Flying clubs and hobby dealers need a ready-to-fly FPV racing quadcopter for new racers. It comes out of its case, takes a charged pack and flies, while the pilot steers by the picture in 5.8 GHz goggles. Beginners hit gates and land hard, so a dealer must be able to change a propeller, a motor or a whole arm at the counter with hand keys. Marshals must be able to follow each craft at dusk from both sides and from behind. Many pilots also carry an action camera, whose film must not shake.

It flies outdoors at 0 to 40 °C over damp grass, but not in rain. It must take the clubs' packs: four cells, 14.8 V, 1100 mAh, 89 x 34 x 20 mm, 125 g, 33 A continuous and 66 A for 10 s, with an XT60 plug on leads from the rear end. Spare five-inch propellers with 5 mm bores must fit.

The maker moulds and machines small parts and assembles its own circuit boards. It has no coil winding and does not work carbon-fibre laminate.

| Target or limit | Value |
|---|---|
| Yearly volume | 3,000 |
| Rotor diagonal (class rule) | 250 mm at most |
| Inside of carrying case, propellers on | 360 x 300 x 130 mm |
| Mass with pack, without action camera | 438 g |
| Full thrust per rotor | 7 N |
| Action camera | 80 g |
| Gentle flight on one pack | 0.15 h |
| Tilt of pilot's camera, set by hand | 0 to 25° |
| Radio and video range, open ground | 100 m |
| Pack stays put in a sudden stop | 10 g |
| Push and pull on the pack's plug | 50 N |
| Works cost with pack | €140 |

The designer's answer:

**What the brief asks of the structure**

- Full thrust is 7 N at each rotor. The hard case is one rotor at 7 N with its opposite number idling.
- A 10 g stop makes the 125 g pack push with 0.125 x 98 = 12.3 N.
- With the 80 g camera the craft weighs nearly 0.6 kg, so a hover takes about 1.4 N a rotor.

**Decisions**

1. **Rotors on a rectangle, 202 x 147 mm.** Its diagonal is 249.8 mm. A square at the 250 mm limit has 177 mm sides. With a 50 mm body and 124 mm propellers, that leaves 88.4 - 25 - 62 = 1.4 mm between tip and body, seen from above. The rectangle leaves 14 mm there and 23 mm between front and rear tips.

2. **Two cross tubes instead of a flat X plate.** Carbon is ruled out, so stiffness has to come from shape. I use phenolic laminate for tubes and plates. A 14 mm tube with a 1 mm wall has 41 mm² of section and a second moment of 868 mm⁴. A flat arm 14 mm wide with the same section has 29 mm⁴. With 7 N at 76 mm from the body, and a modulus of 7 GPa, the flat arm bends 5 mm and the tube 0.17 mm. The tube's weakest section is its 2.05 mm locating hole: 7 N x 87.7 mm over about 106 mm³ gives 6 MPa, and under 20 MPa with the hole's stress concentration.

3. **A box body that grips the tubes.** Two 1.5 mm plates stand 33 mm apart on four moulded blocks and two nose posts. Each block clamps a tube in a slit collar. With one rotor idle, the loaded block takes 7 x 118.25 / 34.5 = 24 N, and the far one 17 N the other way. A dog-point screw in one block per tube sets the tube's angle. An arm comes out whole with its blocks.

4. **One pod for all four corners.** The pod carries the motor and is bonded and keyed on the tube's end. Turned half round, it serves the other side. The cost aim settles this: 12,000 milled pods a year would each take machine time, while glass-filled nylon from one mould needs almost none.

5. **Direct-drive motors around bought stators.** The maker cannot wind coils, but can turn bases, bells and shafts. At 2300 rpm/V a motor gives 4.15 mN m/A. I estimate 7 N at 17 A and 22,000 rpm, which is 0.071 N m. The 20 A controller allows 0.083 N m. Two 3 x 8 x 3 mm bearings carry each shaft, and a clip takes the lift. The M5 propeller threads are handed so that running tightens them.

6. **Propellers in unfilled nylon.** It fills a 0.5 mm trailing edge and bends in a knock. Greatest chord is 18 mm.

7. **The pack on the roof.** Inside, only 11.5 mm is free above the tubes, and the pack is 20 mm high. On the roof it is changed without tools. A fork stops it forwards and sideways, and a strap and a hook-and-loop pad hold it down. Its plug goes into an upright XT60 on a lip behind the tail.

8. **Walls that are the lights.** The side and tail panels are circuit boards carrying fourteen LEDs, six a side and two behind. Separate light strips on plain walls would add parts and hand wiring, against the cost aim.

9. **A floating deck for the action camera.** Four hollow silicone dampers of an estimated 1.6 N/mm each carry it. With 80 g that gives √(6400 / 0.08) / 2π = 45 Hz. In a hover the rotors turn at 22,000 x √(1.43 / 7) = 9,900 rpm, or 166 Hz, well above it.

10. **The pilot's camera between two friction washers.** It tilts in a bent aluminium bracket and stays where it is set. The roof stops it at 30°.

**Power and leads**

- The power board feeds four 20 A controllers and makes 5 V and 12 V. Four motors at 17 A and 11.5 V take 782 W, or 53 A at 14.8 V. The pack gives 66 A for 10 s and 33 A after that, so the flight controller holds the total to 60 A for 10 s, then 33 A.
- Phase wires run inside the tubes. They enter through a rubber-lined slot at mid-length and rise through the pod.
- Camera, transmitter and lights have plugs with three, five and four ways, so none fits another's socket.
- The lid's lead has a loop that lets it lift 70 mm. The side panels' leads let them come 40 mm away.
- The video antenna stands on the roof. The receiver's two aerials leave the tail at 90° to each other.

**How each family is made**

- Plates, pack frame, camera deck: routed phenolic laminate, flat, with sunk screws in the two body plates.
- Arm tubes: sawn from ground tube, then milled and drilled.
- Blocks and pods: moulded PA6-GF30 with 0.6° draft in their tube sockets. The blocks' bores are reamed to 14.03 mm.
- Propellers: moulded PA6. Dampers: moulded silicone.
- Motor bases, bell caps, dome nuts, posts, frame spacers: turned 6061 aluminium. Flux rings: turned mild steel. Shafts: 420 stainless, hardened and ground.
- Panels, power board, flight controller: FR4.
- Camera bracket: cut and bent 5052 sheet. Socket shoe: laser-cut acetal. Film under the power board: stamped PET.
- Bought: stators, magnets, bearings, speed controllers, receiver, camera, transmitter, antenna, connectors, pack, strap and screws.

**Assembly and service**

1. Build the motors. Slide the blocks on the tubes, bond the pods in a jig, thread the wires and screw on the motors.
2. Solder and tape up the power board. Bolt it to the floor plate with its film, spacers and shoe.
3. Fit the camera bracket and both arms. Pinch the collars last, once the floor screws have spaced the blocks.
4. Fit flight controller, camera, nose posts, tail panel and aerials.
5. Build up the lid, plug in its one lead and screw it down.
6. Fit the side panels last, because every plug is reached through the open flanks.
7. Add antenna, propellers, pack and strap.

A propeller needs one nut undone. A motor has four screws, with three phase wires to unsolder. An arm lifts out once lid and side panels are off, its four floor screws are out and its six phase wires are unsoldered. The front arm also needs the camera's lead unplugged; the rear arm needs the tail panel's lead unplugged and that panel lifted off.

**Check against the brief**

The model that follows does not yet have the phase wires' plug contacts. They hold up its release, and so do the diagonal, the boards' coating, the open sums below and the buyer's answers.

| Target | Verdict |
|---|---|
| 3,000 a year | Not shown. Moulds for the repeated parts and routing for the plates suit it, but the hours for 12,000 motors with 168,000 magnets have to be worked out |
| Diagonal 250 mm | Not assured: 249.8 mm as drawn leaves only 0.2 mm for the tolerances of tubes, pods and holes. The arm tubes must become 1 mm shorter, which gives 249.0 mm |
| Case | Met: 326 x 271 x 118 mm in 360 x 300 x 130 mm |
| Mass 438 g | Missed: about 503 g by estimate. Leaving out both body plates would save only about 40 g of the 65 g: can the buyer accept 503 g plus the phase wires' contacts? |
| 7 N per rotor | The tubes carry it: under 20 MPa against about 50 MPa for phenolic tube. The blocks' stress has still to be worked out; the thrust is to be tested, and all four rotors can hold it for 10 s at most |
| 80 g camera, steady film | To be tested; 45 Hz by estimate |
| 0.15 h | To be tested. 80% of the pack at an estimated 5 A hover gives 0.18 h |
| Tilt 0 to 25° | Met: 0 to 30° |
| Range 100 m | To be tested |
| Pack at 10 g | Met forwards and sideways (about 16 MPa in the fork's bridge and 20 MPa in a prong, against about 100 MPa for the laminate); rearwards it rests on strap and pad, to be tested |
| Plug, 50 N | Push met on the ground: about 1 MPa on the shoe, against about 60 MPa for acetal. With the craft held in the hand the floor plate's lip bends, and that sum is still to be done. Pull bends the board's tongue about 0.7 mm at 100 MPa; to be tested |
| €140 | Not costed; the common pod and the lit walls serve it, but bought parts and working hours must be priced before release |
| Clubs' pack | Fits at its stated size: 34 mm in a 34.6 mm fork. Its lead needs about 60 mm to reach the socket: how long are the leads, and how much do the packs vary in width? |
| 5 mm propeller bores | Met for hubs 5.2 to 7 mm thick, which leave the nut at least 5 mm of shaft |
| Propeller, motor or arm changed with hand keys | Met for the propeller; missed for motor and arm, whose phase wires must be unsoldered. Each phase wire needs a 20 A plug contact at its controller, slim enough to draw through tube and pod; its fit has to be worked out, and it adds weight |
| Dusk visibility, damp, 0 to 40 °C | To be tested; against damp the circuit boards need a sealing coat, which isn't in the model yet |

Trade-offs, and risks that stay open:

- Phenolic tubes will break sooner in a crash than carbon ones. Hard landings are to be tested, and the arm's change needs its plug contacts first.
- The current limit is a firmware setting. Without it, full throttle overloads the pack, which can catch fire. So the firmware must lock the limit against the pilot's settings. If the current reading fails, it must cap the throttles at a setting that draws at most 33 A from a full pack, where a hover takes about 5 A; a bench run has to find that setting.
- There is no stop switch and no motor fuse. Disarming, the receiver's failsafe or pulling the plug stops the rotors. A rotor that starts or runs on in someone's hand cuts it, so the flight controller must wake disarmed and disarm itself after a crash. The speed controllers are of a type that cuts off a blocked or shorted motor, which could otherwise burn. Tests must show that hard turns trip neither.
- At 30° tilt the roof's nose edge lies about 20° above the lens axis, so a wide lens will see it.
- The propellers are called 5040, which means 4 inch pitch, but have about 83 mm (3.3 inches) at 45 mm radius, which costs top speed.
- Their root stress is an estimated 30 MPa at 27,000 rpm, against about 45 MPa yield in damp nylon. A spin test at 40 °C must confirm it.

design.py (build123d, millimetres) builds the pieces and their assembly, and ends with product, the parts list, where each made piece names the folder of its shop programs. Its other words: bodies: what moves as one, the first standing still; joins: how the copies of a body hold; joints: a tree, each at 0 in the pose drawn; holds_by: the pair that keeps a setting, or hand, or load; stops: copies that meet at the end of a range; cables: drawn only; order: each copy with the way it comes from, and how far; show: about six seconds of the product at work; in_place: wound, tied or threaded where it sits; yearly: how many are made in a year; spec: the ratings, loads, sizes and flows of such a product; drives: what moves each axis; tools: tool points with their payload; balances: it walks, flies, swims or balances; tolerances: datums, sizes and fits that matter, by piece. Part 1 of 2:

FILE: design.py
"""250 mm tube-arm FPV racing quadcopter. x is the craft's right, y its nose, z up."""

import functools
import math

from build123d import *


# Rotors
ROTOR_X, ROTOR_Y = 101, 73.5
ROTORS = {"front left": (-1, 1), "front right": (1, 1), "rear right": (1, -1), "rear left": (-1, -1)}
SEAT_Z = 25.5

# Plates
PLATE_T, HALF_W, BOX_H = 1.5, 25, 33
ROOF_Z = PLATE_T + BOX_H
TOP_Z = ROOF_Z + PLATE_T
MID_Z = PLATE_T + BOX_H / 2
NOSE_Y, NOSE_R, NOSE_ANGLE, NOSE_BLEND = 120.5, 20, 32, 16
LIP_Y, LIP_R = -102, 10
TOP_END_Y, TOP_END_R = -90.5, 2
WINDOW_R = 0.8
M2_CLEAR, M2_CORE, M2_SINK = 2.4, 1.6, 4.5
M3_CLEAR, M3_CORE, M3_SINK = 3.3, 2.5, 6.7
CHEVRON = [(0, -68.5), (11.5, -80.5), (10, -82), (0, -76), (-10, -82), (-11.5, -80.5)]
MID_VENT, SIDE_VENT = ((0, -54), 13, 4.4), ((14.6, -47), 17, 3.2)  # centre, length, width
USB_Y, USB_WINDOW_Y, USB_WINDOW = -14, -23, (18, 28, 4)  # under the pack, over the flight controller's socket and button
POST_X, POST_Y, POST_AF, POST_THREAD = 12.8, 110, 4.5, 7.5

# Tubes and their blocks
TUBE_D, TUBE_WALL, TUBE_L, TUBE_Z = 14, 1, 180, 16  # the tube is sold ground, 14 h9
SOCKET_D, CLAMP_D, CORED_D = TUBE_D + 0.1, TUBE_D + 0.03, TUBE_D - 0.5  # at the pods' shoulders, with the bond line; in the blocks, reamed and as moulded
WIRE_SLOT_L, WIRE_SLOT_W = 13, 7
KEY_W, KEY_L, KEY_PLAY = 3, 2, 0.1  # a key in each pod clocks it in a notch of the tube
DOG_D, DOG_HOLE = 2, 2.05  # a set screw clocks each tube in one of its blocks
INSERT_D, INSERT_L, INSERT_R, INSERT_PAD_W = 4, 3, 10.1, 7.6  # hole, length, its face from the tube's axis
LID_INSERT_D, LID_INSERT_L, LID_BOSS_W, SCREW_DEPTH = 3, 4, 6, 7.2  # brass threads for the top plate's screws
LINER_T = 0.5
BLOCK_IN_Y, BLOCK_FRONT_Y, BLOCK_REAR_Y = 59, 89, 87.7
BLOCK_T, BLOCK_SKIN, BLOCK_WALL, BOSS_W, BOSS_L = 7.6, 1.6, 1.4, 4.4, 8.6
BLOCK_PITCH, TOP_SCREW_X, FLOOR_SCREW_X = 10.5, 20.3, 19.8
COLLAR_L, COLLAR_D, SLIT_W, EAR_T, EAR_H = 15.5, 18.6, 1.6, 3, 14.2
PINCH_X, PINCH_Z = 11.7, 11.4  # from the block's face and the tube's axis
NOTCH_W, NOTCH_Z = 11, 9.5
LUG_X, LUG_L, LUG_W = 19.3, 8, 2.6
DRAFT, SHUT_OFF = 0.6, 4  # on walls; where the mould's halves shut on each other

# Pods
POD_D, POD_NECK, POD_NECK_W, POD_BELLY, POD_RIM = 28, 24, 20.4, 10, 3
POD_FACET, POD_FACET_TIP = 4, -3.5
POD_SWEEP = [(-12, -19.5), (-9, -13.5), (-5.5, -8), (-1.5, -4.7), (2.5, -3.3), (5.5, -POD_RIM)]
POD_HOLE_D, POD_CHANNEL_D = 7, 12.8
FLUTE_R, FLUTE_W, FLUTE_ANGLE = 9.6, 4.4, 33
LEAD_R, LEAD_PITCH = 9, 2  # where the three phases rise
# Motor face: four M3 on a 16 x 19 cross
MOTOR_HOLES = [(span / 2 * math.cos(math.radians(a)), span / 2 * math.sin(math.radians(a)))
               for span, a in ((19, 45), (16, 135), (19, 225), (16, 315))]

# Motor 2205; heights from its seat
BELL_D, RING_WALL, RING_Z, RING_TOP = 28, 0.8, 0.7, 11.7
RING_NOTCHES, RING_NOTCH_W, RING_NOTCH_H, RING_ANGLE = 4, 8, 2.6, 36
CAP_EDGE_Z, CAP_TOP, CAP_CEILING, CAP_ROOM_D = 15, 17, 14.2, 24.6
CAP_SLOTS, CAP_SLOT_W, CAP_SLOT_R, CAP_SLOT_Z, CAP_ANGLE = 5, 6, 8, 12.6, 66
BASE_D, BASE_T, BOSS_D, BOSS_TOP, SHOULDER_D, BASE_WAIST_D = 24, 3.2, 10, 11, 11.6, 6.8
BASE_VENT_R, BASE_VENT_D = 11.5, 8.6
STATOR_D, STATOR_H, STATOR_Z, TEETH, TOOTH_W, COIL_T = 22, 5, 4.7, 12, 1.6, 0.8
POLES, MAGNET_T, MAGNET_Z, MAGNET_TOP, MAGNET_ARC = 14, 1.8, 4.4, 9.9, 18
COMB_Z, POCKET_W = MAGNET_TOP - 1.2, 4.2  # a comb on the cap's spigot spaces the magnets
BEARING_BORE, BEARING_D, BEARING_W, INNER_RING_D = 3, 8, 3, 4.3
BALL_D, BALL_CIRCLE, RACE_PLAY = 1.2, 5.1, 0.02
BEARING_Z = (0, BOSS_TOP - BEARING_W)
JOURNAL_D = BEARING_BORE - 0.01  # ground; it slides through both bearings by hand, and the bell comes off once its clip is out
SHIM_T, CLIP_T, GROOVE_D, GROOVE_W, SHAFT_END = 0.2, 0.6, 2.3, 0.65, -2
END_PLAY = 0.1  # between the shim and the lower bearing, so that the clip never jams the bearings
CLIP_Z = -END_PLAY - SHIM_T - CLIP_T
SHAFT_D, SHAFT_PROUD, SHAFT_THREAD, SHAFT_COLLAR_D, SHAFT_COLLAR_T = 5, 12, 7.5, 6.5, 1
SHAFT_BORE, SHAFT_BORE_L = 3, 12
PRESS, BEARING_PRESS, BOND = 0.03, 0.01, 0.04
LEAD_IN = 0.3

# Propellers 5040, three blades, and their nuts
HUB_D, HUB_H, HUB_BORE, HUB_WAIST, BLADES = 13, 6.5, 5.1, 1, 3
# The blade flares into the hub, and its mass lies nearly level with its root, so that spinning pulls it more than it bends it.
# radius; leading edge across and up; trailing edge across and up; greatest thickness
BLADE = [(3.5, 4.8, 4.2, -4.8, 3.4, 3.9), (6.5, 5.2, 4.7, -5.5, 3.2, 3.7), (9, 5.6, 5.6, -6.3, 2.8, 3.3), (13, 6.3, 6.8, -7.7, 2.1, 2.6),
         (18, 7.0, 7.9, -9.0, 2.1, 2.0), (24, 7.7, 8.6, -9.1, 2.3, 1.6), (31, 8.7, 8.7, -7.7, 2.8, 1.4), (38, 9.5, 8.4, -6.0, 3.3, 1.2),
         (45, 9.9, 8.0, -4.4, 3.8, 1.1), (51, 9.7, 7.4, -3.0, 4.2, 1.1), (55.5, 8.6, 6.9, -2.1, 4.5, 1.1), (58.5, 6.7, 6.3, -1.6, 4.8, 1.1),
         (60.6, 4.0, 5.8, -1.3, 5.0, 1.0), (62, 0.9, 5.4, -1.2, 5.1, 0.8)]
CAMBER, TRAILING_EDGE = 0.04, 0.5  # the least land that a mould leaves
NUT_AF, NUT_HEX_H, NUT_H, DOME_D, DOME_H, NUT_THREAD, NUT_DRILL = 8, 2.5, 10, 7.8, 6, 6.8, 8

# Pack, its frame and the camera deck
PACK_W, PACK_H, PACK_FRONT, PACK_REAR, PACK_EDGE, PAD_L, PAD_T, WRAP_T = 34, 20, 37, -52, 1.5, 76, 2, 0.3
PACK_Z = TOP_Z + PAD_T
PACK_OPENINGS, RIB_PITCH, RIB_DEPTH = ((24, 13.5), (26, 16.5)), 1.6, 0.15  # front and rear; the ribbed tape behind them
STRAP_Y, STRAP_W, STRAP_T, STRAP_SLOT_L, STRAP_SLOT_W = -1, 16, 0.8, 18.5, 2
BALANCE_AT, BALANCE_PLUG = (10, -67), (13, 7.5, 4)  # JST XH, 5 ways
FRAME_HALF_W, FRAME_FRONT, FRAME_REAR, FRAME_BAY_Y, FRAME_BAY_W = 24.5, 56, -27, 43, 15
FRAME_SCREWS = [(s * 21.3, y) for y in (44.3, -23) for s in (-1, 1)]
FRAME_EYE, FRAME_EYE_D = (20.5, 51.5), 2.5
SPACER_D, SPACER_H = 4.5, 4.5
FRAME_Z = TOP_Z + SPACER_H
DAMPERS = [(s * x, y) for x, y in ((14.7, 99.7), (10.9, 64)) for s in (-1, 1)]
DAMPER_D, DAMPER_BORE, DAMPER_LIP, DAMPER_H = 9.4, 2.7, 1.5, 5.5
DAMPER_NECK, DAMPER_FOOT, DAMPER_MOUTH, DAMPER_SEAT = 5, 7.2, 5.6, 6  # in the deck; in the top plate, and its bore; under the deck
DAMPER_WALL, DAMPER_ROOF, DAMPER_SLOPE = 0.6, 0.7, 0.5
DECK_T, DECK_Z = 2, TOP_Z + DAMPER_H
DECK_CORNERS = [(13.3, 67.5), (16.3, 95.5)]
DECK_SIDE_WINDOW = [(11.9, 91.5), (3.2, 79), (9.4, 69.8)]
DECK_END_WINDOWS = [(6.6, 91, 83), (3.2, 71.2, 76)]  # half width, base, tip

# Light panels
PCB_T, PANEL_PLAY, PCB_R, PANEL_SLOT_W = 1, 0.2, 0.6, 1.2
PANEL_SCREW_Y, TONGUE_Y, TONGUE_H = 62.5, 65.5, 9
LED_W, LED_H, LED_Z, LED_Y, LED_PITCH, SIDE_LEDS, TAIL_LED_X = 5, 1.6, 27, 48.3, 19.1, 6, 15.7
SIDE_LED_Y = [LED_Y - k * LED_PITCH for k in range(SIDE_LEDS)]
DIAMONDS_Y, DIAMOND_Z, DIAMOND_W, DIAMOND_H = (-32, -48.3), 13.3, 7.6, 14.5
PORTS_Y, PORT_Z, PORT_D = (-38, -53.2), 6.6, 5.2
TAIL_Y = -BLOCK_REAR_Y - PANEL_PLAY
TAIL_TAB_W, TAIL_FOOT_X, TAIL_FOOT_W, FOOT_DEPTH = 20, 16.5, 6, 0.8  # feet in blind slots
TAIL_VENT = [(0, 14), (14, 21), (15, 19.5), (0, 8), (-15, 19.5), (-14, 21)]
AERIAL_X, AERIAL_Z, AERIAL_HOLE = 19.5, 13.4, 2.2
TAIL_PORTS = [(AERIAL_X, 18.5, 4), (AERIAL_X, AERIAL_Z, AERIAL_HOLE), (AERIAL_X, 8.3, 4), (22, 28, 1.5)]  # x, z, diameter

# Power board, flight controller and what plugs into them
SHEET_T, SHEET_NOTCH = 0.1, 3
STANDOFF_D, STANDOFF_H, POWER_T, JOINT_H = 5, 2, 1.2, 1  # soldered joints stand JOINT_H proud under the board
BOARD_Z = PLATE_T + SHEET_T + STANDOFF_H
FLOOR_Z = BOARD_Z + POWER_T
BOARD_HALF_W, BOARD_HALF_L, BOARD_NECK_W, BOARD_REAR_Y, BOARD_TONGUE_W = 23.8, 58.5, 33, -87, 21
BOARD_SCREWS = [(s * x, y) for x, y in ((20.5, 55.3), (20.5, 0), (12.5, -83.3)) for s in (-1, 1)]  # the last two pass through the shoe
SHOE_FRONT_Y, SHOE_WINDOW = -79.6, (13.6, 6.2)
XT60_W, XT60_T, XT60_H, XT60_PITCH, XT60_HOLE, XT60_DEPTH, XT60_GRIP = 15.5, 8, 14, 7.2, 4.5, 7.5, 10
XT60_Y = -97
FC_W, FC_T, FC_PITCH, FC_HOLE, FC_POST_H, FC_POST_HOLE, GROMMET_LIP = 38, 1, 30.5, 4.2, 5, 4.4, 1  # 30.5 mm stack
FC_HOLES = [(sx * FC_PITCH / 2, sy * FC_PITCH / 2) for sx, sy in ROTORS.values()]
FC_Z = FLOOR_Z + FC_POST_H + GROMMET_LIP
ESC_X, ESC_Y, ESC_W, ESC_L, ESC_H, ESC_PITCH, ESC_PAD_Y, TAPE_T = 15.5, 38, 13, 22, 4.4, 4, 21.5, 1
ESC_WIRE_Z = FLOOR_Z + TAPE_T + ESC_H / 2
PLUG_H = 6.3  # JST SH, mated
VIDEO_PLUGS = {"video": (0, 29.6, 0), "camera": (0, 35.2, 0)}  # five ways and three, so that no lead goes into another's socket
LIGHT_PLUGS = {"left": (-4.5, 42.5, 90), "right": (4.5, 42.5, 90), "tail": (0, -59.5, 0)}
FLOOR_BUS, FC_BUS, FC_RADIO = (0, 24, 0), (0, 14.5, 0), (-14.5, 0, 90)
SIDE_PLUG, TAIL_PLUG_Z = (46, 18), 28.5
RX_Y, RX_W, RX_L, RX_H = -32, 14, 22, 4
AERIAL_D, AERIAL_L, AERIAL_ANGLE, BOOT_D, BOOT_T = 1.6, 31, 45, 3.6, 0.8  # a quarter wave at 2.4 GHz
VTX_W, VTX_L, VTX_H, VTX_GAP = 22, 28, 5, 2.5
VTX_PLUG = (0, 34.25, ROOF_Z - VTX_GAP - 4.65)

# Camera and antenna
CAMERA_Y, CAMERA_Z, CAMERA_W, CAMERA_T, LENS_Y, LENS_D, TILT = 96, 17, 28, 5, 118.5, 14, 30
BRACKET_T, BRACKET_LEG_W, BRACKET_BACK_Y, BRACKET_SCREW, WASHER_T = 1.2, 8, 88, (8, 91.5), 0.5
PIVOT_HOLE, PIVOT_DEPTH = 2.2, 5.2
ANTENNA_Y, SMA_D, SMA_HOLE, SMA_AF = 53, 6.35, 6.5, 8  # SMA, 1/4-36
SMA_NUT_H, SMA_Z, SMA_TOP, SLEEVE_TOP, COAX_D, NECK_Z = 1.8, 42.5, 50, 66.5, 3.3, 94

UP = (Align.CENTER, Align.CENTER, Align.MIN)
DOWN = (Align.CENTER, Align.CENTER, Align.MAX)
FLOOR_SCREWS = [(sx * FLOOR_SCREW_X, sy * ROTOR_Y + k * BLOCK_PITCH) for sx, sy in ROTORS.values() for k in (-1, 1)]
TOP_SCREWS = [(s * TOP_SCREW_X, y) for y in (ROTOR_Y - BLOCK_PITCH, BLOCK_PITCH - ROTOR_Y, -BLOCK_PITCH - ROTOR_Y) for s in (-1, 1)]
POSTS = [(s * POST_X, POST_Y) for s in (-1, 1)]
BRACKET_SCREWS = [(s * BRACKET_SCREW[0], BRACKET_SCREW[1]) for s in (-1, 1)]
UNDERSIDE_SCREWS = [*FLOOR_SCREWS, *POSTS, *BRACKET_SCREWS, *BOARD_SCREWS]
PINCHES_X = [s * (HALF_W - PINCH_X) for s in (-1, 1)]
DOG_X = PINCHES_X[1]


def tan(degrees):
    return math.tan(math.radians(degrees))


def outline(points, radius=0):
    """A face through the points, its corners rounded."""
    with BuildSketch() as sketch:
        with BuildLine():
            Polyline(*points, close=True)
        make_face()
        if radius:
            fillet(sketch.vertices(), radius)
    face = sketch.sketch.face()
    return face if face.normal_at().Z > 0 else -face


def both_sides(half):
    """The points of a right half, then their mirror images."""
    return [*half, *((-x, y) for x, y in reversed(half) if x)]


def turned(profile):
    """A solid of revolution about z through (radius, height) points."""
    with BuildPart() as part:
        with BuildSketch(Plane.XZ):
            add(outline(profile))
        revolve(axis=Axis.Z)
    return part.part


def ring(bore, outside, height):
    with BuildPart() as part:
        Cylinder(outside / 2, height, align=UP)
        Hole(bore / 2)
    return part.part


# Plates, routed from laminate


def hull(end_y, end_r):
    """Plan of the fuselage: round nose, straight flanks, rounded tail corners."""
    angle = math.radians(NOSE_ANGLE)
    cheek_x, cheek_y = NOSE_R * math.cos(angle), NOSE_Y - NOSE_R + NOSE_R * math.sin(angle)
    shoulder_y = cheek_y - (HALF_W - cheek_x) / tan(NOSE_ANGLE)
    with BuildSketch() as plan:
        with BuildLine():
            Polyline((cheek_x, cheek_y), (HALF_W, shoulder_y), (HALF_W, end_y), (-HALF_W, end_y), (-HALF_W, shoulder_y), (-cheek_x, cheek_y))
            ThreePointArc((-cheek_x, cheek_y), (0, NOSE_Y), (cheek_x, cheek_y))
        make_face()
        fillet(plan.vertices().group_by(Axis.Y)[1], NOSE_BLEND)
        fillet(plan.vertices().group_by(Axis.Y)[0], end_r)
    face = plan.sketch.face()
    return face if face.normal_at().Z > 0 else -face


def make_bottom_plate():
    with BuildPart() as plate:
        extrude(hull(LIP_Y, LIP_R), PLATE_T)
        with Locations(*[Location((x, y, 0), (180, 0, 0)) for x, y in UNDERSIDE_SCREWS]):
            CounterSinkHole(M2_CLEAR / 2, M2_SINK / 2, counter_sink_angle=90)  # flush screws
        with BuildSketch(Plane.XY.offset(PLATE_T)):
            with Locations(*[(s * TAIL_FOOT_X, TAIL_Y - PCB_T / 2) for s in (-1, 1)]):
                SlotCenterToCenter(TAIL_FOOT_W + PCB_R, PANEL_SLOT_W)
        extrude(amount=-FOOT_DEPTH, mode=Mode.SUBTRACT)
    return plate.part


def make_top_plate():
    with BuildPart() as plate:
        with BuildSketch():
            add(hull(TOP_END_Y, TOP_END_R))
            add(outline(CHEVRON, WINDOW_R), mode=Mode.SUBTRACT)
            with Locations(MID_VENT[0]):
                SlotOverall(*MID_VENT[1:], rotation=90, mode=Mode.SUBTRACT)
            with Locations(*both_sides([SIDE_VENT[0]])):
                SlotOverall(*SIDE_VENT[1:], rotation=90, mode=Mode.SUBTRACT)
            with Locations((0, USB_WINDOW_Y)):
                RectangleRounded(*USB_WINDOW, mode=Mode.SUBTRACT)
            with Locations(*both_sides([((PACK_W + STRAP_SLOT_W) / 2, STRAP_Y)])):
                SlotOverall(STRAP_SLOT_L, STRAP_SLOT_W, rotation=90, mode=Mode.SUBTRACT)
            with Locations((0, TAIL_Y - PCB_T / 2)):
                SlotCenterToCenter(TAIL_TAB_W + PCB_R, PANEL_SLOT_W, mode=Mode.SUBTRACT)
            with Locations(*both_sides([(LUG_X, ROTOR_Y + BLOCK_PITCH)])):
                SlotOverall(LUG_L + 2 * PANEL_PLAY, LUG_W + 2 * PANEL_PLAY, rotation=90, mode=Mode.SUBTRACT)
        extrude(amount=PLATE_T)
        with Locations(*DAMPERS):
            Hole(DAMPER_FOOT / 2)
        with Locations((0, ANTENNA_Y)):
            Hole(SMA_HOLE / 2)
        with Locations(*FRAME_SCREWS):
            Hole(M2_CLEAR / 2)
        with Locations(*[(x, y, PLATE_T) for x, y in TOP_SCREWS + POSTS]):
            CounterSinkHole(M2_CLEAR / 2, M2_SINK / 2, counter_sink_angle=90)
    return plate.part


def make_pack_frame():
    """A fork that cradles the pack from the front and both sides, with a bay for the antenna and room for the strap."""
    inside, stop = PACK_W / 2 + 0.3, PACK_FRONT + 0.3
    with BuildPart() as frame:
        with BuildSketch() as plan:
            add(outline(both_sides([(FRAME_BAY_W / 2, FRAME_FRONT), (FRAME_HALF_W, FRAME_FRONT), (FRAME_HALF_W, FRAME_REAR), (inside, FRAME_REAR), (inside, stop)])))
            with Locations((0, FRAME_BAY_Y + FRAME_BAY_W)):
                SlotOverall(2 * FRAME_BAY_W, FRAME_BAY_W, rotation=90, mode=Mode.SUBTRACT)
            fillet([v for v in plan.vertices() if not FRAME_BAY_Y - 1 < v.Y < FRAME_FRONT - 1], 1)
            with Locations((0, STRAP_Y)):
                RectangleRounded(PACK_W + 2 * STRAP_T + 1, STRAP_SLOT_L, 1, mode=Mode.SUBTRACT)
        extrude(amount=PLATE_T)
        with Locations(*FRAME_SCREWS):
            Hole(M2_CLEAR / 2)
        with Locations(*both_sides([FRAME_EYE])):
            Hole(FRAME_EYE_D / 2)
    return frame.part


def make_camera_deck():
    with BuildPart() as deck:
        with BuildSketch() as plan:
            add(outline(both_sides(DECK_CORNERS)))
            with Locations(*DAMPERS):
                Circle(DAMPER_D / 2 + 0.1)
            fillet(plan.vertices(), WINDOW_R)
            for s in (-1, 1):
                add(outline([(s * x, y) for x, y in DECK_SIDE_WINDOW], WINDOW_R), mode=Mode.SUBTRACT)
            for half, base, tip in DECK_END_WINDOWS:
                add(outline([(-half, base), (half, base), (0, tip)], WINDOW_R), mode=Mode.SUBTRACT)
        extrude(amount=DECK_T)
        with Locations(*DAMPERS):
            Hole(DAMPER_NECK / 2)
    return deck.part


def damper_core():
    """The damper's hollow; it strips off through the foot."""
    bore, mouth, seat, inside = DAMPER_BORE / 2, DAMPER_MOUTH / 2, DAMPER_SEAT / 2, DAMPER_D / 2 - DAMPER_WALL
    low, high, ceiling = -PLATE_T - DAMPER_LIP, DAMPER_H + DECK_T + DAMPER_LIP, DAMPER_H - DAMPER_ROOF
    eaves = ceiling - DAMPER_SLOPE * (inside - seat) / (DAMPER_D / 2 - seat)
    return turned([(0, low), (mouth, low), (mouth, DAMPER_WALL), (inside, 2 * DAMPER_WALL), (inside, eaves), (seat, ceiling), (bore, ceiling), (bore, high), (0, high)])


def make_damper():
    """Hollow bobbin, grooved for top plate and deck; z = 0 on the top plate. Its roof flexes at 1.6 N/mm: an 80 g camera floats at 45 Hz on four."""
    neck, foot, out = DAMPER_NECK / 2, DAMPER_FOOT / 2, DAMPER_D / 2
    low, high = -PLATE_T - DAMPER_LIP, DAMPER_H + DECK_T + DAMPER_LIP
    with BuildPart() as damper:
        add(turned([(0, low), (out, low), (out, -PLATE_T), (foot, -PLATE_T), (foot, 0), (out, 0), (out, DAMPER_H - DAMPER_SLOPE), (DAMPER_SEAT / 2, DAMPER_H),
                    (neck, DAMPER_H), (neck, DAMPER_H + DECK_T), (out, DAMPER_H + DECK_T), (out, high), (0, high)]))
        rims = damper.edges().filter_by(GeomType.CIRCLE).sort_by(Axis.Z)
        fillet([rims[0], rims[-1]], 0.5)
        add(damper_core(), mode=Mode.SUBTRACT)
    return damper.part


def make_nose_post():
    with BuildPart() as post:
        with BuildSketch():
            RegularPolygon(POST_AF / 2, 6, major_radius=False)
        extrude(amount=BOX_H)
        with Locations((0, 0, BOX_H), Location((0, 0, 0), (180, 0, 0))):
            Hole(1, POST_THREAD)
            Hole(M2_CORE / 2, POST_THREAD + 1)
    return post.part


def make_frame_spacer():
    return ring(M2_CLEAR, SPACER_D, SPACER_H)


# Arms


def make_arm_tube():
    """Along x; the wire slot faces -y, the set screw's hole down, the notches for the pods' keys up."""
    with BuildPart() as tube:
        with BuildSketch(Plane.YZ):
            Circle(TUBE_D / 2)
            Circle(TUBE_D / 2 - TUBE_WALL, mode=Mode.SUBTRACT)
        extrude(amount=TUBE_L / 2, both=True)
        with BuildSketch(Plane.XZ):
            RectangleRounded(WIRE_SLOT_L, WIRE_SLOT_W, 2)
        extrude(amount=TUBE_D, mode=Mode.SUBTRACT)
        with BuildSketch():
            with GridLocations(TUBE_L, 0, 2, 1):
                SlotCenterToCenter(2 * KEY_L, KEY_W)
        extrude(amount=TUBE_D, mode=Mode.SUBTRACT)
        with Locations((DOG_X, 0, 0)):
            Cylinder(DOG_HOLE / 2, TUBE_D, align=DOWN, mode=Mode.SUBTRACT)
    return tube.part


def make_slot_liner():
    """Rubber edging that keeps the phase wires off the slot's cut edge."""
    with BuildPart() as liner:
        with BuildSketch(Plane.XZ):
            RectangleRounded(WIRE_SLOT_L + 3 * LINER_T, WIRE_SLOT_W + 3 * LINER_T, 2.5)
            RectangleRounded(WIRE_SLOT_L - 2 * LINER_T, WIRE_SLOT_W - 2 * LINER_T, 1.5, mode=Mode.SUBTRACT)
        extrude(amount=TUBE_D)
        with BuildSketch(Plane.YZ):
            Circle(TUBE_D / 2 + LINER_T)
            Circle(TUBE_D / 2 - TUBE_WALL - LINER_T, mode=Mode.SUBTRACT)
        extrude(amount=WIRE_SLOT_L, both=True, mode=Mode.INTERSECT)
        add(make_arm_tube(), mode=Mode.SUBTRACT)
    return liner.part


def drafted(y0, y1, z0, z1, start, depth, across=DRAFT, upright=0):
    """A bar from x = start toward -x that narrows by its draft angles."""
    with BuildPart() as bar:
        for step in (0, depth):
            with BuildSketch(Plane.YZ.offset(start - step)):
                with Locations(((y0 + y1) / 2, (z0 + z1) / 2)):
                    Rectangle(y1 - y0 - 2 * step * tan(across), z1 - z0 - 2 * step * tan(upright))
        loft()
    return bar.part


def block_tongue_seat():
    return drafted(BLOCK_IN_Y - ROTOR_Y - 1, TONGUE_Y + PANEL_PLAY - ROTOR_Y, MID_Z - TUBE_Z - TONGUE_H / 2 - PANEL_PLAY,
                   MID_Z - TUBE_Z + TONGUE_H / 2 + PANEL_PLAY, 0, PCB_T, 0)


def block_notch():
    """It narrows inward, since the steel that forms it shuts on the core behind the skin"""
    return drafted(-NOTCH_W / 2, NOTCH_W / 2, NOTCH_Z, ROOF_Z - TUBE_Z + 1, 0, BLOCK_T + 0.2, SHUT_OFF, SHUT_OFF)


def block_insert_holes(rear):
    with BuildPart() as pins:
        with Locations(*[(TOP_SCREW_X - HALF_W, k * BLOCK_PITCH, ROOF_Z - TUBE_Z) for k in ((-1, 1) if rear else (-1,))]):
            Cylinder(LID_INSERT_D / 2, SCREW_DEPTH, align=DOWN)
    return pins.part


@functools.cache
def block_moulding(rear, pinned):
    """Origin on the tube's axis in the outer face; +y points away from the middle of the craft."""
    near, far = BLOCK_IN_Y - ROTOR_Y, (BLOCK_REAR_Y if rear else BLOCK_FRONT_Y) - ROTOR_Y
    sole, crown, side_z = PLATE_T - TUBE_Z, ROOF_Z - TUBE_Z, MID_Z - TUBE_Z
    inside, half, rise, panel_y = Plane.YZ.offset(-BLOCK_SKIN), BOSS_W / 2, BLOCK_T - BLOCK_SKIN, PANEL_SCREW_Y - ROTOR_Y
    with BuildPart() as block:
        add(drafted(near, far, sole, crown, 0, BLOCK_T))
        # a cored back with screw bosses
        add(drafted(near - 1, far + 1 if rear else far - BLOCK_WALL, sole + BLOCK_WALL, crown - BLOCK_WALL, -BLOCK_SKIN, BLOCK_T, -DRAFT, -DRAFT), mode=Mode.SUBTRACT)
        for k in (-1, 1):
            y = k * BLOCK_PITCH
            add(drafted(y - half, y + half, sole, sole + BOSS_L, -BLOCK_SKIN, rise, DRAFT, DRAFT))
            if rear or k < 0:
                add(drafted(y - LID_BOSS_W / 2, y + LID_BOSS_W / 2, crown - BOSS_L, crown, -BLOCK_SKIN, rise, DRAFT, DRAFT))
        add(drafted(panel_y - half, 0, side_z - half, side_z + half, -BLOCK_SKIN, rise, DRAFT, DRAFT))
        add(drafted(near + 0.1, 0, side_z - TONGUE_H / 2 - 1, side_z + TONGUE_H / 2 + 1, -BLOCK_SKIN, PCB_T - 0.4))
        # slit collar with its two ears
        with BuildSketch(inside):
            Circle(COLLAR_D / 2)
        extrude(amount=BLOCK_SKIN - COLLAR_L, taper=DRAFT)
        add(drafted(-SLIT_W / 2 - EAR_T, SLIT_W / 2 + EAR_T, 0, EAR_H, -BLOCK_SKIN, COLLAR_L - BLOCK_SKIN, DRAFT, DRAFT))
        if pinned:
            add(drafted(-INSERT_PAD_W / 2, INSERT_PAD_W / 2, -INSERT_R, 0, -BLOCK_SKIN, COLLAR_L - BLOCK_SKIN, DRAFT, DRAFT))
        add(drafted(-SLIT_W / 2, SLIT_W / 2, 0, EAR_H + 0.5, -BLOCK_SKIN, COLLAR_L, -DRAFT), mode=Mode.SUBTRACT)
        with Locations(Plane.YZ.offset(-COLLAR_L)):
            Cone(CORED_D / 2, CORED_D / 2 - COLLAR_L * tan(DRAFT), COLLAR_L, align=UP, mode=Mode.SUBTRACT)
            Cone(CLAMP_D / 2 + LEAD_IN, CLAMP_D / 2 - LEAD_IN, 2 * LEAD_IN, align=UP, mode=Mode.SUBTRACT)
        add(block_tongue_seat(), mode=Mode.SUBTRACT)
        add(block_insert_holes(rear), mode=Mode.SUBTRACT)
        if rear:
            add(block_notch(), mode=Mode.SUBTRACT)
        else:
            with BuildSketch(Plane.XY.offset(crown)):
                with Locations((LUG_X - HALF_W, BLOCK_PITCH)):
                    SlotOverall(LUG_L, LUG_W, rotation=90)
            extrude(amount=PLATE_T - PANEL_PLAY)
    return block.part


def block_holes(pinned):
    """Drilled after moulding: place, direction, drill, depth, thread, its depth."""
    return [*(((FLOOR_SCREW_X - HALF_W, k * BLOCK_PITCH, PLATE_T - TUBE_Z), (0, 0, 1), M2_CORE, SCREW_DEPTH + 0.7, 2, SCREW_DEPTH) for k in (-1, 1)),
            ((-PCB_T, PANEL_SCREW_Y - ROTOR_Y, MID_Z - TUBE_Z), (-1, 0, 0), M2_CORE, 9, 2, 8),
            *[((-PINCH_X, 0, -INSERT_R), (0, 0, 1), INSERT_D, INSERT_L + 2, 0, 0)] * pinned,
            ((-PINCH_X, -SLIT_W / 2 - EAR_T, PINCH_Z), (0, 1, 0), M2_CLEAR, SLIT_W + 2 * EAR_T + 1, 0, 0)]


def tube_block(rear, mirrored):
    with BuildPart() as block:
        add(block_moulding(rear, not mirrored))
        Cylinder(CLAMP_D / 2, 2 * COLLAR_L + 2, rotation=(0, 90, 0), mode=Mode.SUBTRACT)
        for at, along, drill, depth, thread, length in block_holes(not mirrored):
            with Locations(Plane(at, z_dir=along)):
                Cylinder(drill / 2, depth, align=UP, mode=Mode.SUBTRACT)
                if thread:
                    Cylinder(thread / 2, length, align=UP, mode=Mode.SUBTRACT)
        if mirrored:
            mirror(about=Plane.YZ, mode=Mode.REPLACE)
    return block.part


def make_front_right_block():
    return tube_block(False, False)


def make_front_left_block():
    return tube_block(False, True)


def make_rear_left_block():
    return tube_block(True, False)


def make_rear_right_block():
    return tube_block(True, True)


def pod_flank(inset=0):
    """Where the pod's straight flank meets its round end, and the flank's slope."""
    radius, neck = POD_D / 2 - inset, POD_NECK_W / 2 - inset
    angle = math.atan2(neck, -POD_NECK) - math.acos(radius / math.hypot(neck, POD_NECK))
    x, y = radius * math.cos(angle), radius * math.sin(angle)
    return x, y, (y - neck) / (x + POD_NECK)


def pod_bore():
    """The tube's socket with its lead-in, shoulder and key, and the wire channel beyond it."""
    shoulder, socket, key = TUBE_L / 2 - ROTOR_X, SOCKET_D / 2, (KEY_W - KEY_PLAY) / 2
    mouth = socket + (POD_NECK + shoulder) * tan(DRAFT)
    with BuildPart() as bore:
        with BuildSketch(Plane.XY.offset(TUBE_Z - SEAT_Z)):
            add(outline([(-POD_NECK, 0), (-POD_NECK, mouth + LEAD_IN), (LEAD_IN - POD_NECK, mouth), (shoulder, socket),
                         (shoulder, POD_CHANNEL_D / 2), (0, POD_CHANNEL_D / 2 + shoulder * tan(1)), (0, 0)]))
        revolve(axis=Axis((0, 0, TUBE_Z - SEAT_Z), (1, 0, 0)))
        with BuildSketch(Plane.XY.offset(TUBE_Z - SEAT_Z + POD_CHANNEL_D / 2)):
            add(outline([(shoulder, key), (shoulder - KEY_L + LEAD_IN, key), (shoulder - KEY_L, key - LEAD_IN),
                         (shoulder - KEY_L, LEAD_IN - key), (shoulder - KEY_L + LEAD_IN, -key), (shoulder, -key)]))
        extrude(amount=TUBE_WALL, mode=Mode.SUBTRACT)
        # two flutes core out the shoulders
        for angle in (FLUTE_ANGLE, 180 - FLUTE_ANGLE):
            with BuildSketch(Plane.YZ.offset(-POD_NECK)):
                with Locations(Location((0, TUBE_Z - SEAT_Z), angle)):
                    with Locations((FLUTE_R / 2, 0)):
                        RectangleRounded(FLUTE_R, FLUTE_W, 1.5)
            extrude(amount=POD_NECK + shoulder, taper=DRAFT)
    return bore.part


def pod_lead_slot():
    with BuildPart() as slot:
        with BuildSketch():
            with Locations((-LEAD_R, 0)):
                SlotCenterToCenter(2 * LEAD_PITCH, 2.4, rotation=90)
        extrude(amount=-5, taper=1)
    return slot.part


def make_pod():
    """Origin in the middle of the motor seat; +x points away from the fuselage."""
    axis_z = TUBE_Z - SEAT_Z
    depth, slope = POD_BELLY - axis_z + 1, pod_flank()[2]
    with BuildPart() as belly:
        with Locations((0, 0, axis_z)):
            Box(3 * POD_NECK, 2 * POD_D, depth, align=DOWN)
        for x in (-POD_NECK - 1, 0):
            with BuildSketch(Plane.YZ.offset(x)):
                with Locations((0, axis_z)):
                    Ellipse(POD_NECK_W / 2 + slope * (x + POD_NECK), POD_BELLY)
        loft(mode=Mode.SUBTRACT)
    with BuildPart() as pod:
        for drop in (0, depth):
            inset = drop * tan(1)
            x, y, _ = pod_flank(inset)
            with BuildSketch(Plane.XY.offset(-drop)):
                with BuildLine():
                    Polyline((x, y), (-POD_NECK, POD_NECK_W / 2 - inset), (-POD_NECK, inset - POD_NECK_W / 2), (x, -y))
                    ThreePointArc((x, -y), (POD_D / 2 - inset, 0), (x, y))
                make_face()
        loft(ruled=True)
        with BuildSketch(Plane.XZ):
            with BuildLine():
                first, second = Vector(POD_SWEEP[0]), Vector(POD_SWEEP[1])
                start = first - (second - first) / 3
                Spline(start, *POD_SWEEP[1:], tangents=(second - first, (1, 0)))
                Polyline(POD_SWEEP[-1], (POD_D, -POD_RIM), (POD_D, start.Y), start)
            make_face()
        extrude(amount=POD_D, both=True, mode=Mode.SUBTRACT)
        add(belly.part, mode=Mode.SUBTRACT)
        for s in (-1, 1):
            tip = Vector(POD_FACET_TIP, s * (POD_NECK_W / 2 + slope * (POD_FACET_TIP + POD_NECK)), 0)
            high, low = Vector(-POD_NECK, s * (POD_NECK_W / 2 - POD_FACET), 0), Vector(-POD_NECK, s * POD_NECK_W / 2, -POD_FACET)
            split(bisect_by=Plane(tip, z_dir=(low - tip).cross(high - tip) * s), keep=Keep.BOTTOM)
        add(pod_bore(), mode=Mode.SUBTRACT)
        add(pod_lead_slot(), mode=Mode.SUBTRACT)
        Cone(POD_HOLE_D / 2 + depth * tan(1), POD_HOLE_D / 2, depth, align=DOWN, mode=Mode.SUBTRACT)
        # sunk motor screws
        sink = (M3_SINK - M3_CLEAR) / 2
        with Locations(*MOTOR_HOLES):
            add(turned([(0, 1), (M3_CLEAR / 2, 1), (M3_CLEAR / 2, sink - POD_RIM), (M3_SINK / 2 + 0.1, -POD_RIM - 0.1),
                        (M3_SINK / 2 + 0.1 + depth * tan(1), -depth), (0, -depth)]), mode=Mode.SUBTRACT)
    return pod.part


# Motor


def make_motor_base():
    seat, waist, boss = (BEARING_D - BEARING_PRESS) / 2, BASE_WAIST_D / 2, BOSS_D / 2
    with BuildPart() as base:
        add(turned([(seat + LEAD_IN, 0), (BASE_D / 2, 0), (BASE_D / 2, BASE_T), (SHOULDER_D / 2, BASE_T), (SHOULDER_D / 2, STATOR_Z),
                    (boss, STATOR_Z), (boss, BOSS_TOP - LEAD_IN), (boss - LEAD_IN, BOSS_TOP), (seat + LEAD_IN, BOSS_TOP),
                    (seat, BOSS_TOP - LEAD_IN), (seat, BEARING_Z[1]), (waist, BEARING_Z[1]), (waist, BEARING_W), (seat, BEARING_W), (seat, LEAD_IN)]))
        with PolarLocations(BASE_VENT_R, 4):
            Cylinder(BASE_VENT_D / 2, BASE_T, align=UP, mode=Mode.SUBTRACT)
        with Locations(*MOTOR_HOLES):
            Hole(1.5)
    return base.part


def make_bell_cap():
    spigot, bore = BELL_D / 2 - RING_WALL - BOND / 2, SHAFT_D / 2
    with BuildPart() as cap:
        add(turned([(bore, CAP_TOP), (HUB_D / 2, CAP_TOP), (BELL_D / 2, CAP_EDGE_Z), (BELL_D / 2, RING_TOP), (spigot, RING_TOP),
                    (spigot, COMB_Z + LEAD_IN), (spigot - LEAD_IN, COMB_Z), (CAP_ROOM_D / 2, COMB_Z),
                    (CAP_ROOM_D / 2, CAP_CEILING), (bore + LEAD_IN, CAP_CEILING), (bore, CAP_CEILING + LEAD_IN)]))
        with BuildSketch(Plane.XY.offset(CAP_SLOT_Z)):
            with PolarLocations(CAP_SLOT_R + BELL_D / 4, CAP_SLOTS):
                SlotCenterToCenter(BELL_D / 2, CAP_SLOT_W)
        extrude(amount=CAP_TOP, mode=Mode.SUBTRACT)
        with BuildSketch(Plane.XY.offset(MAGNET_TOP)):
            with PolarLocations(spigot, POLES):
                Rectangle(POCKET_W, POCKET_W)
        extrude(amount=COMB_Z - MAGNET_TOP, mode=Mode.SUBTRACT)
    return cap.part


def make_flux_ring():
    with BuildPart() as flux:
        with Locations((0, 0, RING_Z)):
            add(ring(BELL_D - 2 * RING_WALL, BELL_D, RING_TOP - RING_Z))
            chamfer(flux.edges().group_by(Axis.Z)[-1].sort_by(SortBy.RADIUS)[0], LEAD_IN)
            with PolarLocations(BELL_D / 2, RING_NOTCHES):
                Box(RING_NOTCH_W, RING_NOTCH_W, RING_NOTCH_H, align=UP, mode=Mode.SUBTRACT)
    return flux.part


def make_motor_shaft():
    """Hollow, with M5 at the top: right-handed on the anticlockwise rotors and left-handed on the others."""
    journal, seat, top = JOURNAL_D / 2, (SHAFT_D + PRESS) / 2, CAP_TOP + SHAFT_PROUD
    groove, collar, step = CLIP_Z, CAP_CEILING - SHAFT_COLLAR_T, INNER_RING_D / 2 - 0.05
    return turned([(0, SHAFT_END), (journal - LEAD_IN, SHAFT_END), (journal, SHAFT_END + LEAD_IN), (journal, groove), (GROOVE_D / 2, groove),
                   (GROOVE_D / 2, groove + GROOVE_W), (journal, groove + GROOVE_W), (journal, BOSS_TOP), (step, BOSS_TOP), (step, collar),
                   (SHAFT_COLLAR_D / 2, collar), (SHAFT_COLLAR_D / 2, CAP_CEILING), (seat, CAP_CEILING), (seat, CAP_TOP - LEAD_IN),
                   (SHAFT_D / 2, CAP_TOP), (SHAFT_D / 2, top - 0.5), (SHAFT_D / 2 - 0.5, top), (SHAFT_BORE / 2, top),
                   (SHAFT_BORE / 2, top - SHAFT_BORE_L), (0, top - SHAFT_BORE_L - SHAFT_BORE / 2 * tan(20))])


@functools.cache
def make_stator():
    with BuildPart() as stator:
        with BuildSketch(Plane.XY.offset(STATOR_Z)):
            Circle(STATOR_D / 2)
            Circle(STATOR_D / 2 - 0.9, mode=Mode.SUBTRACT)
            with PolarLocations(STATOR_D / 2, TEETH, 180 / TEETH):
                Rectangle(3, 1.4, mode=Mode.SUBTRACT)
            with PolarLocations(8, TEETH):
                Rectangle(5, TOOTH_W)
            Circle(6.2)
            Circle((BOSS_D + BOND) / 2, mode=Mode.SUBTRACT)
        extrude(amount=STATOR_H)
    return stator.part


def make_winding():
    """Twelve coils and the ring of their crossovers."""
    with BuildPart() as coil:
        with BuildSketch(Plane.YZ.offset(6.6)):
            with Locations((0, STATOR_Z + STATOR_H / 2)):
                RectangleRounded(TOOTH_W + 2 * COIL_T, STATOR_H + 2.4, 1.2)
                Rectangle(TOOTH_W, STATOR_H, mode=Mode.SUBTRACT)
        extrude(amount=3.3)
    with BuildPart() as winding:
        with Locations((0, 0, STATOR_Z - 1)):
            add(ring(12.4, 14.4, 0.6))
        with PolarLocations(0, TEETH):
            add(coil.part)
    return winding.part


def make_magnet():
    outside = BELL_D / 2 - RING_WALL - BOND
    with BuildPart() as magnet:
        with BuildSketch(Plane.XZ):
            add(outline([(outside - MAGNET_T, MAGNET_Z), (outside, MAGNET_Z), (outside, MAGNET_TOP), (outside - MAGNET_T, MAGNET_TOP)]))
        revolve(axis=Axis.Z, revolution_arc=MAGNET_ARC)
    return magnet.part


def make_inner_ring():
    """The balls run in its groove, and keep it in the outer ring."""
    with BuildPart() as inner:
        add(ring(BEARING_BORE, INNER_RING_D, BEARING_W))
        with Locations((0, 0, BEARING_W / 2)):
            Torus(BALL_CIRCLE / 2, BALL_D / 2 + RACE_PLAY, mode=Mode.SUBTRACT)
    return inner.part


def make_outer_ring():
    """With its two shields, which lie below the faces, and its balls drawn as one ring"""
    bore, shield, out, sunk = INNER_RING_D / 2 + 0.05, BASE_WAIST_D / 2, BEARING_D / 2, 0.3
    with BuildPart() as outer:
        add(turned([(bore, sunk), (shield, sunk), (shield, 0), (out, 0), (out, BEARING_W), (shield, BEARING_W), (shield, BEARING_W - sunk), (bore, BEARING_W - sunk)]))
        with Locations((0, 0, BEARING_W / 2)):
            Torus(BALL_CIRCLE / 2, BALL_D / 2)
    return outer.part


def make_shim():
    return ring(BEARING_BORE + 0.05, INNER_RING_D + 0.2, SHIM_T)


def make_clip():
    with BuildPart() as clip:
        with BuildSketch():
            Circle(3)
            Circle(GROOVE_D / 2, mode=Mode.SUBTRACT)
            add(outline([(0, 0.97), (1, 0.97), (3.2, 1.7), (3.2, -1.7), (1, -0.97), (0, -0.97)]), mode=Mode.SUBTRACT)
        extrude(amount=CLIP_T)
    return clip.part


# Propellers


def blade_line(row, share):
    """A point of a blade's mean line, from its trailing edge (0) to its leading edge (1), as across and up."""
    _, lead_y, lead_z, trail_y, trail_z, _ = row
    chord = lead_y - trail_y
    return trail_y + share * chord, trail_z + share * (lead_z - trail_z) + 4 * CAMBER * chord * share * (1 - share)


def aerofoil(row):
    """From the trailing edge along the face, round the nose and along the back; thickest a third of the chord from the nose."""
    points = []
    for step in range(-6, 7):
        way = step / 6
        across, up = blade_line(row, 1 - way ** 2)
        points.append(Vector(across, up + way * (TRAILING_EDGE / 2 + 1.3 * (row[-1] - 0.6 * TRAILING_EDGE) * (1 - way ** 2))))
    return points


@functools.cache
def propeller(clockwise):
    with BuildPart() as blade:
        for row in BLADE:
            points = aerofoil(row)
            with BuildSketch(Plane.YZ.offset(row[0])):
                with BuildLine():
                    add(Edge.make_spline(points, parameters=list(range(len(points)))))
                    Line(points[-1], points[0])
                make_face()
        loft()
    with BuildPart() as prop:
        add(turned([(HUB_BORE / 2 + LEAD_IN, 0), (HUB_D / 2 - HUB_WAIST * tan(DRAFT), 0), (HUB_D / 2, HUB_WAIST),
                    (HUB_D / 2 - (HUB_H - HUB_WAIST) * tan(DRAFT), HUB_H), (HUB_BORE / 2, HUB_H), (HUB_BORE / 2, LEAD_IN)]))
        with PolarLocations(0, BLADES):
            add(blade.part)
        if clockwise:
            mirror(about=Plane.XZ, mode=Mode.REPLACE)
    return prop.part


def make_propeller_ccw():
    return propeller(False)


def make_propeller_cw():
    return propeller(True)


def dome_arcs():
    """The nut's dome as two tangent arcs: their join, the flank's radius and the crown's."""
    radius, crown = DOME_D / 2, 2.8
    flank = (radius ** 2 + (DOME_H - crown) ** 2 - crown ** 2) / (2 * (radius - crown))
    angle = math.atan2(DOME_H - crown, flank - radius)
    return (crown * math.cos(angle), NUT_H - crown + crown * math.sin(angle)), flank, crown


def make_dome_nut():
    join, flank, crown = dome_arcs()
    with BuildPart() as nut:
        with BuildSketch():
            RegularPolygon(NUT_AF / 2, 6, major_radius=False)
        extrude(amount=NUT_HEX_H)
        with BuildSketch(Plane.XZ):
            with BuildLine():
                Polyline((0, NUT_H), (0, NUT_HEX_H), (DOME_D / 2, NUT_HEX_H), (DOME_D / 2, NUT_H - DOME_H))
                RadiusArc((DOME_D / 2, NUT_H - DOME_H), join, -flank)
                RadiusArc(join, (0, NUT_H), -crown)
            make_face()
        revolve(axis=Axis.Z)
        add(turned([(0, 0), (SHAFT_D / 2, 0), (SHAFT_D / 2, NUT_THREAD), (2.1, NUT_THREAD), (2.1, NUT_DRILL), (0, NUT_DRILL + 2.1 * tan(20))]), mode=Mode.SUBTRACT)
    return nut.part


# Circuit boards


def side_panel(hand):
    """The lit face is up; x runs toward the nose on the right panel (hand 1) and toward the tail on the left."""
    end, edge, tongue = BLOCK_IN_Y - PANEL_PLAY, BOX_H / 2 - PANEL_PLAY, TONGUE_H / 2 - PANEL_PLAY
    with BuildPart() as panel:
        with BuildSketch():
            add(outline(both_sides([(end - PCB_R, edge), (end - PCB_R, tongue), (TONGUE_Y, tongue), (TONGUE_Y, -tongue), (end - PCB_R, -tongue), (end - PCB_R, -edge)]), PCB_R))
            with Locations(*[(hand * y, DIAMOND_Z - MID_Z) for y in DIAMONDS_Y]):
                add(outline(both_sides([(0, DIAMOND_H / 2), (DIAMOND_W / 2, 0), (0, -DIAMOND_H / 2)]), PCB_R), mode=Mode.SUBTRACT)
        extrude(amount=PCB_T)
        with Locations(*[(hand * y, PORT_Z - MID_Z) for y in PORTS_Y]):
            Hole(PORT_D / 2)
        with Locations(*both_sides([(PANEL_SCREW_Y, 0)])):
            Hole(M2_CLEAR / 2)
    return panel.part


def make_left_panel():
    return side_panel(-1)


def make_right_panel():
    return side_panel(1)


def make_tail_panel():
    """A tab on top and two feet locate it; the power board's tongue passes under it."""
    edge, side = BOX_H / 2 - PANEL_PLAY, HALF_W - PANEL_PLAY
    tab, foot, sill = TOP_Z - MID_Z - PANEL_PLAY, PLATE_T - FOOT_DEPTH - MID_Z, 0.4 - edge
    outer, inner, lintel = TAIL_FOOT_X + TAIL_FOOT_W / 2, TAIL_FOOT_X - TAIL_FOOT_W / 2, FLOOR_Z + 0.3 - MID_Z
    gate = BOARD_TONGUE_W / 2 + PCB_R
    with BuildPart() as panel:
        with BuildSketch():
            add(outline(both_sides([(TAIL_TAB_W / 2, tab), (TAIL_TAB_W / 2, edge), (side, edge), (side, sill), (outer, sill), (outer, foot),
                                    (inner, foot), (inner, sill), (gate, sill), (gate, lintel)]), PCB_R))
            add(outline([(x, z - MID_Z) for x, z in TAIL_VENT], PCB_R), mode=Mode.SUBTRACT)
        extrude(amount=PCB_T)
        for x, z, d in TAIL_PORTS:
            with Locations(*both_sides([(x, z - MID_Z)])):
                Hole(d / 2)
    return panel.part


def tail_plan():
    """The right half of the neck between the rear blocks, and of the tongue under the XT60."""
    return [(BOARD_NECK_W / 2, BOARD_REAR_Y), (BOARD_TONGUE_W / 2, BOARD_REAR_Y), (BOARD_TONGUE_W / 2, LIP_Y + 0.3)]

def floor_plan():
    """It backs the side panels, and stays clear of the blocks."""
    return outline(both_sides([(BOARD_HALF_W, BOARD_HALF_L), (BOARD_HALF_W, -BOARD_HALF_L), (BOARD_NECK_W / 2, -BOARD_HALF_L), *tail_plan()]), 1)


def make_power_board():
    with BuildPart() as board:
        extrude(floor_plan(), POWER_T)
        with Locations(*BOARD_SCREWS):
            Hole(M2_CLEAR / 2)
        with Locations(*FC_HOLES):
            Hole(FC_POST_HOLE / 2)
        with Locations(*both_sides([(XT60_PITCH / 2, XT60_Y)])):
            Hole(XT60_HOLE / 2)
    return board.part


def make_socket_shoe():
    """Bears the push on the XT60 and shuts in its joints; with the board it lifts the socket off the lip"""
    with BuildPart() as shoe:
        with BuildSketch():
            add(outline(both_sides([(BOARD_NECK_W / 2, SHOE_FRONT_Y), *tail_plan()]), 1))
            with Locations((0, XT60_Y)):
                SlotOverall(*SHOE_WINDOW, mode=Mode.SUBTRACT)
        extrude(amount=STANDOFF_H)
        with Locations(*BOARD_SCREWS[-2:]):
            Hole(M2_CLEAR / 2)
    return shoe.part


def make_insulator():
    with BuildPart() as sheet:
        with BuildSketch():
            add(floor_plan())
            with Locations(*[(x + math.copysign(SHEET_NOTCH, x), y) for x, y in BOARD_SCREWS]):
                SlotCenterToCenter(2 * SHEET_NOTCH, SHEET_NOTCH, mode=Mode.SUBTRACT)
        extrude(amount=SHEET_T)
    return sheet.part


def make_flight_controller():
    with BuildPart() as board:
        with BuildSketch():
            RectangleRounded(FC_W, FC_W, 3)
        extrude(amount=FC_T)
        with Locations(*FC_HOLES):
            Hole(FC_HOLE / 2)
    return board.part


# Camera


def make_camera_bracket():
    """A bent U; origin on the floor under the tilt axis."""
    inside, height = CAMERA_W / 2 + WASHER_T, CAMERA_Z - PLATE_T
    with BuildPart() as bracket:
        with BuildSketch(Plane.XZ) as section:
            add(outline(both_sides([(inside, BRACKET_T), (inside, height), (inside + BRACKET_T, height), (inside + BRACKET_T, 0)])))
            fillet(section.vertices().group_by(Axis.Y)[1], BRACKET_T)
            fillet(section.vertices().group_by(Axis.Y)[0], 2 * BRACKET_T)
        extrude(amount=BRACKET_LEG_W / 2, both=True)
        with Locations(*[(s * (inside + BRACKET_T / 2), 0, height) for s in (-1, 1)]):
            Cylinder(BRACKET_LEG_W / 2, BRACKET_T, rotation=(0, 90, 0))
            Cylinder(PIVOT_HOLE / 2, BRACKET_T, rotation=(0, 90, 0), mode=Mode.SUBTRACT)
        with BuildSketch() as foot:
            add(outline(both_sides([(BRACKET_SCREW[0] + 3.5, 0), (BRACKET_SCREW[0] + 3.5, BRACKET_BACK_Y - CAMERA_Y)])))
            fillet(foot.vertices().group_by(Axis.Y)[0], 2)
        extrude(amount=BRACKET_T)
        with Locations(*[(x, y - CAMERA_Y) for x, y in BRACKET_SCREWS]):
            Hole(M2_CLEAR / 2)
    return bracket.part


def make_camera():
    """Board camera with an M12 x 0.5 lens; origin on its tilt axis."""
    front, reach = Plane.XZ.offset(-CAMERA_T / 2), LENS_Y - CAMERA_Y - CAMERA_T / 2
    with BuildPart() as camera:
        with BuildSketch(front):
            RectangleRounded(CAMERA_W, CAMERA_W - 1, 1)
        extrude(amount=CAMERA_T)
        with BuildSketch(front):
            RectangleRounded(16.5, 16.5, 1.5)
            with Locations((0, 1.3), (0, -1.3)):
                Rectangle(21, 1.2)
        extrude(amount=-6)
        for d, length in ((14.5, 10.5), (12, reach)):
            with BuildSketch(front):
                Circle(d / 2)
            extrude(amount=-length)
        with BuildSketch(front.offset(-reach)):
            Circle(LENS_D / 2)
        extrude(amount=4.5)
        with BuildSketch(front.offset(-reach)):
            Circle(5)
        extrude(amount=1, mode=Mode.SUBTRACT)
        with Locations(*[Plane((s * CAMERA_W / 2, 0, 0), z_dir=(s, 0, 0)) for s in (-1, 1)]):
            Hole(1, PIVOT_DEPTH)
    return camera.part


def make_lens():
    with BuildPart() as lens:
        with BuildSketch(Plane.XZ):
            with BuildLine():
                Polyline((0, 1.2), (0, 0), (5, 0), (5, 0.5))
                RadiusArc((5, 0.5), (0, 1.2), -18.3)
            make_face()
        revolve(axis=Axis.Z)
    return lens.part


# Pack, plugs and other bought units


def pack_body(inset):
    """Square at the front, half round at the back; z = 0 on its pad."""
    with BuildPart() as body:
        with BuildSketch(Plane.YZ) as side:
            add(outline([(PACK_FRONT - inset, inset), (PACK_FRONT - inset, PACK_H - inset), (PACK_REAR + inset, PACK_H - inset), (PACK_REAR + inset, inset)]))
            fillet(side.vertices().group_by(Axis.X)[0], PACK_H / 2 - 0.5 - inset)
        extrude(amount=PACK_W / 2 - inset, both=True)
        fillet([*body.edges().group_by(Axis.X)[0], *body.edges().group_by(Axis.X)[-1], *body.edges().filter_by(Axis.X).group_by(Axis.Y)[-1]], PACK_EDGE - inset)
    return body.part


def make_pack_cells():
    """Ribbed tape closes both ends."""
    with BuildPart() as grooves:
        for (width, _), end in zip(PACK_OPENINGS, (PACK_FRONT, PACK_REAR)):
            with Locations((0, end, PACK_H / 2)):
                with GridLocations(RIB_PITCH, 0, round(width / RIB_PITCH), 1):
                    Box(2 * RIB_DEPTH, PACK_H / 2, PACK_H - 2 * PACK_EDGE)
        add(pack_body(WRAP_T + RIB_DEPTH), mode=Mode.SUBTRACT)
    with BuildPart() as cells:
        add(pack_body(WRAP_T))
        add(grooves.part, mode=Mode.SUBTRACT)
    return cells.part


def make_pack_wrap():
    """Shrink sleeve, open at both ends."""
    with BuildPart() as wrap:
        add(pack_body(0))
        add(pack_body(WRAP_T), mode=Mode.SUBTRACT)
        for opening, end in zip(PACK_OPENINGS, (PACK_FRONT, PACK_REAR)):
            with BuildSketch(Plane.XZ):
                with Locations((0, PACK_H / 2)):
                    SlotOverall(*opening)
            extrude(amount=-2 * end, mode=Mode.SUBTRACT)
    return wrap.part


def make_pack_pad():
    """Mated hook-and-loop tape: it keeps the strapped pack from sliding."""
    with BuildPart() as pad:
        with BuildSketch():
            with Locations((0, PACK_FRONT - 2 - PAD_L / 2)):
                RectangleRounded(PACK_W - 2, PAD_L, 1)
            with Locations((0, USB_WINDOW_Y)):
                RectangleRounded(*USB_WINDOW, mode=Mode.SUBTRACT)
        extrude(amount=PAD_T)
    return pad.part


def make_pack_strap():
    """Round the pack and under the top plate; its end laps the pack's top and right flank. z = 0 under the plate."""
    side, top, lap = PACK_W / 2, PACK_Z + PACK_H - ROOF_Z, FRAME_Z + PLATE_T + 2 - ROOF_Z
    with BuildPart() as strap:
        with BuildSketch(Plane.XZ) as section:
            add(outline([(-side - STRAP_T, -STRAP_T), (side + STRAP_T, -STRAP_T), (side + STRAP_T, lap), (side + 2 * STRAP_T, lap), (side + 2 * STRAP_T, top + 2 * STRAP_T),
                         (PACK_EDGE - side, top + 2 * STRAP_T), (PACK_EDGE - side, top + STRAP_T), (-side - STRAP_T, top + STRAP_T)]))
            fillet(section.vertices().group_by(Axis.Y)[0], STRAP_T)
            fillet(section.vertices().group_by(Axis.X)[0].sort_by(Axis.Y)[-1], PACK_EDGE + STRAP_T - 0.1)
            fillet(section.vertices().group_by(Axis.X)[-1].sort_by(Axis.Y)[-1], PACK_EDGE + 2 * STRAP_T)
            add(outline(both_sides([(side, 0), (side, top)])), mode=Mode.SUBTRACT)
            fillet([v for v in section.vertices() if abs(v.Y - top) < 0.01], PACK_EDGE)
        extrude(amount=STRAP_W / 2, both=True)
    return strap.part


def make_balance_plug():
    with BuildPart() as plug:
        Box(*BALANCE_PLUG, align=UP)
        with Locations(Plane((0, -BALANCE_PLUG[1] / 2, BALANCE_PLUG[2] / 2), x_dir=(1, 0, 0), z_dir=(0, -1, 0))):
            with GridLocations(2.5, 0, 5, 1):
                Box(1, 1, 3, align=DOWN, mode=Mode.SUBTRACT)
    return plug.part


def xt60_plan(inset):
    """Two corners are cut, so that it mates one way only."""
    x, y, cut = XT60_W / 2 - inset, XT60_T / 2 - inset, 2.4 - 0.6 * inset
    return outline([(-x, -y), (x - cut, -y), (x, cut - y), (x, y - cut), (x - cut, y), (-x, y)], 0.5)


def make_xt60_socket():
    with BuildPart() as socket:
        extrude(xt60_plan(0), XT60_H)
        extrude(Plane.XY.offset(XT60_H) * xt60_plan(0.7), -XT60_DEPTH, mode=Mode.SUBTRACT)
        with GridLocations(XT60_PITCH, 0, 2, 1):
            Hole(1.75)
    return socket.part


def make_xt60_pin():
    """Its tail passes through the board and is soldered from below."""
    cup, tail, tip = XT60_HOLE / 2 - 0.1, -POWER_T - JOINT_H, XT60_H - 1.5
    return turned([(0, tail), (cup, tail), (cup, 0), (1.75, 0), (1.75, tip - 0.7), (1.05, tip), (0, tip)])
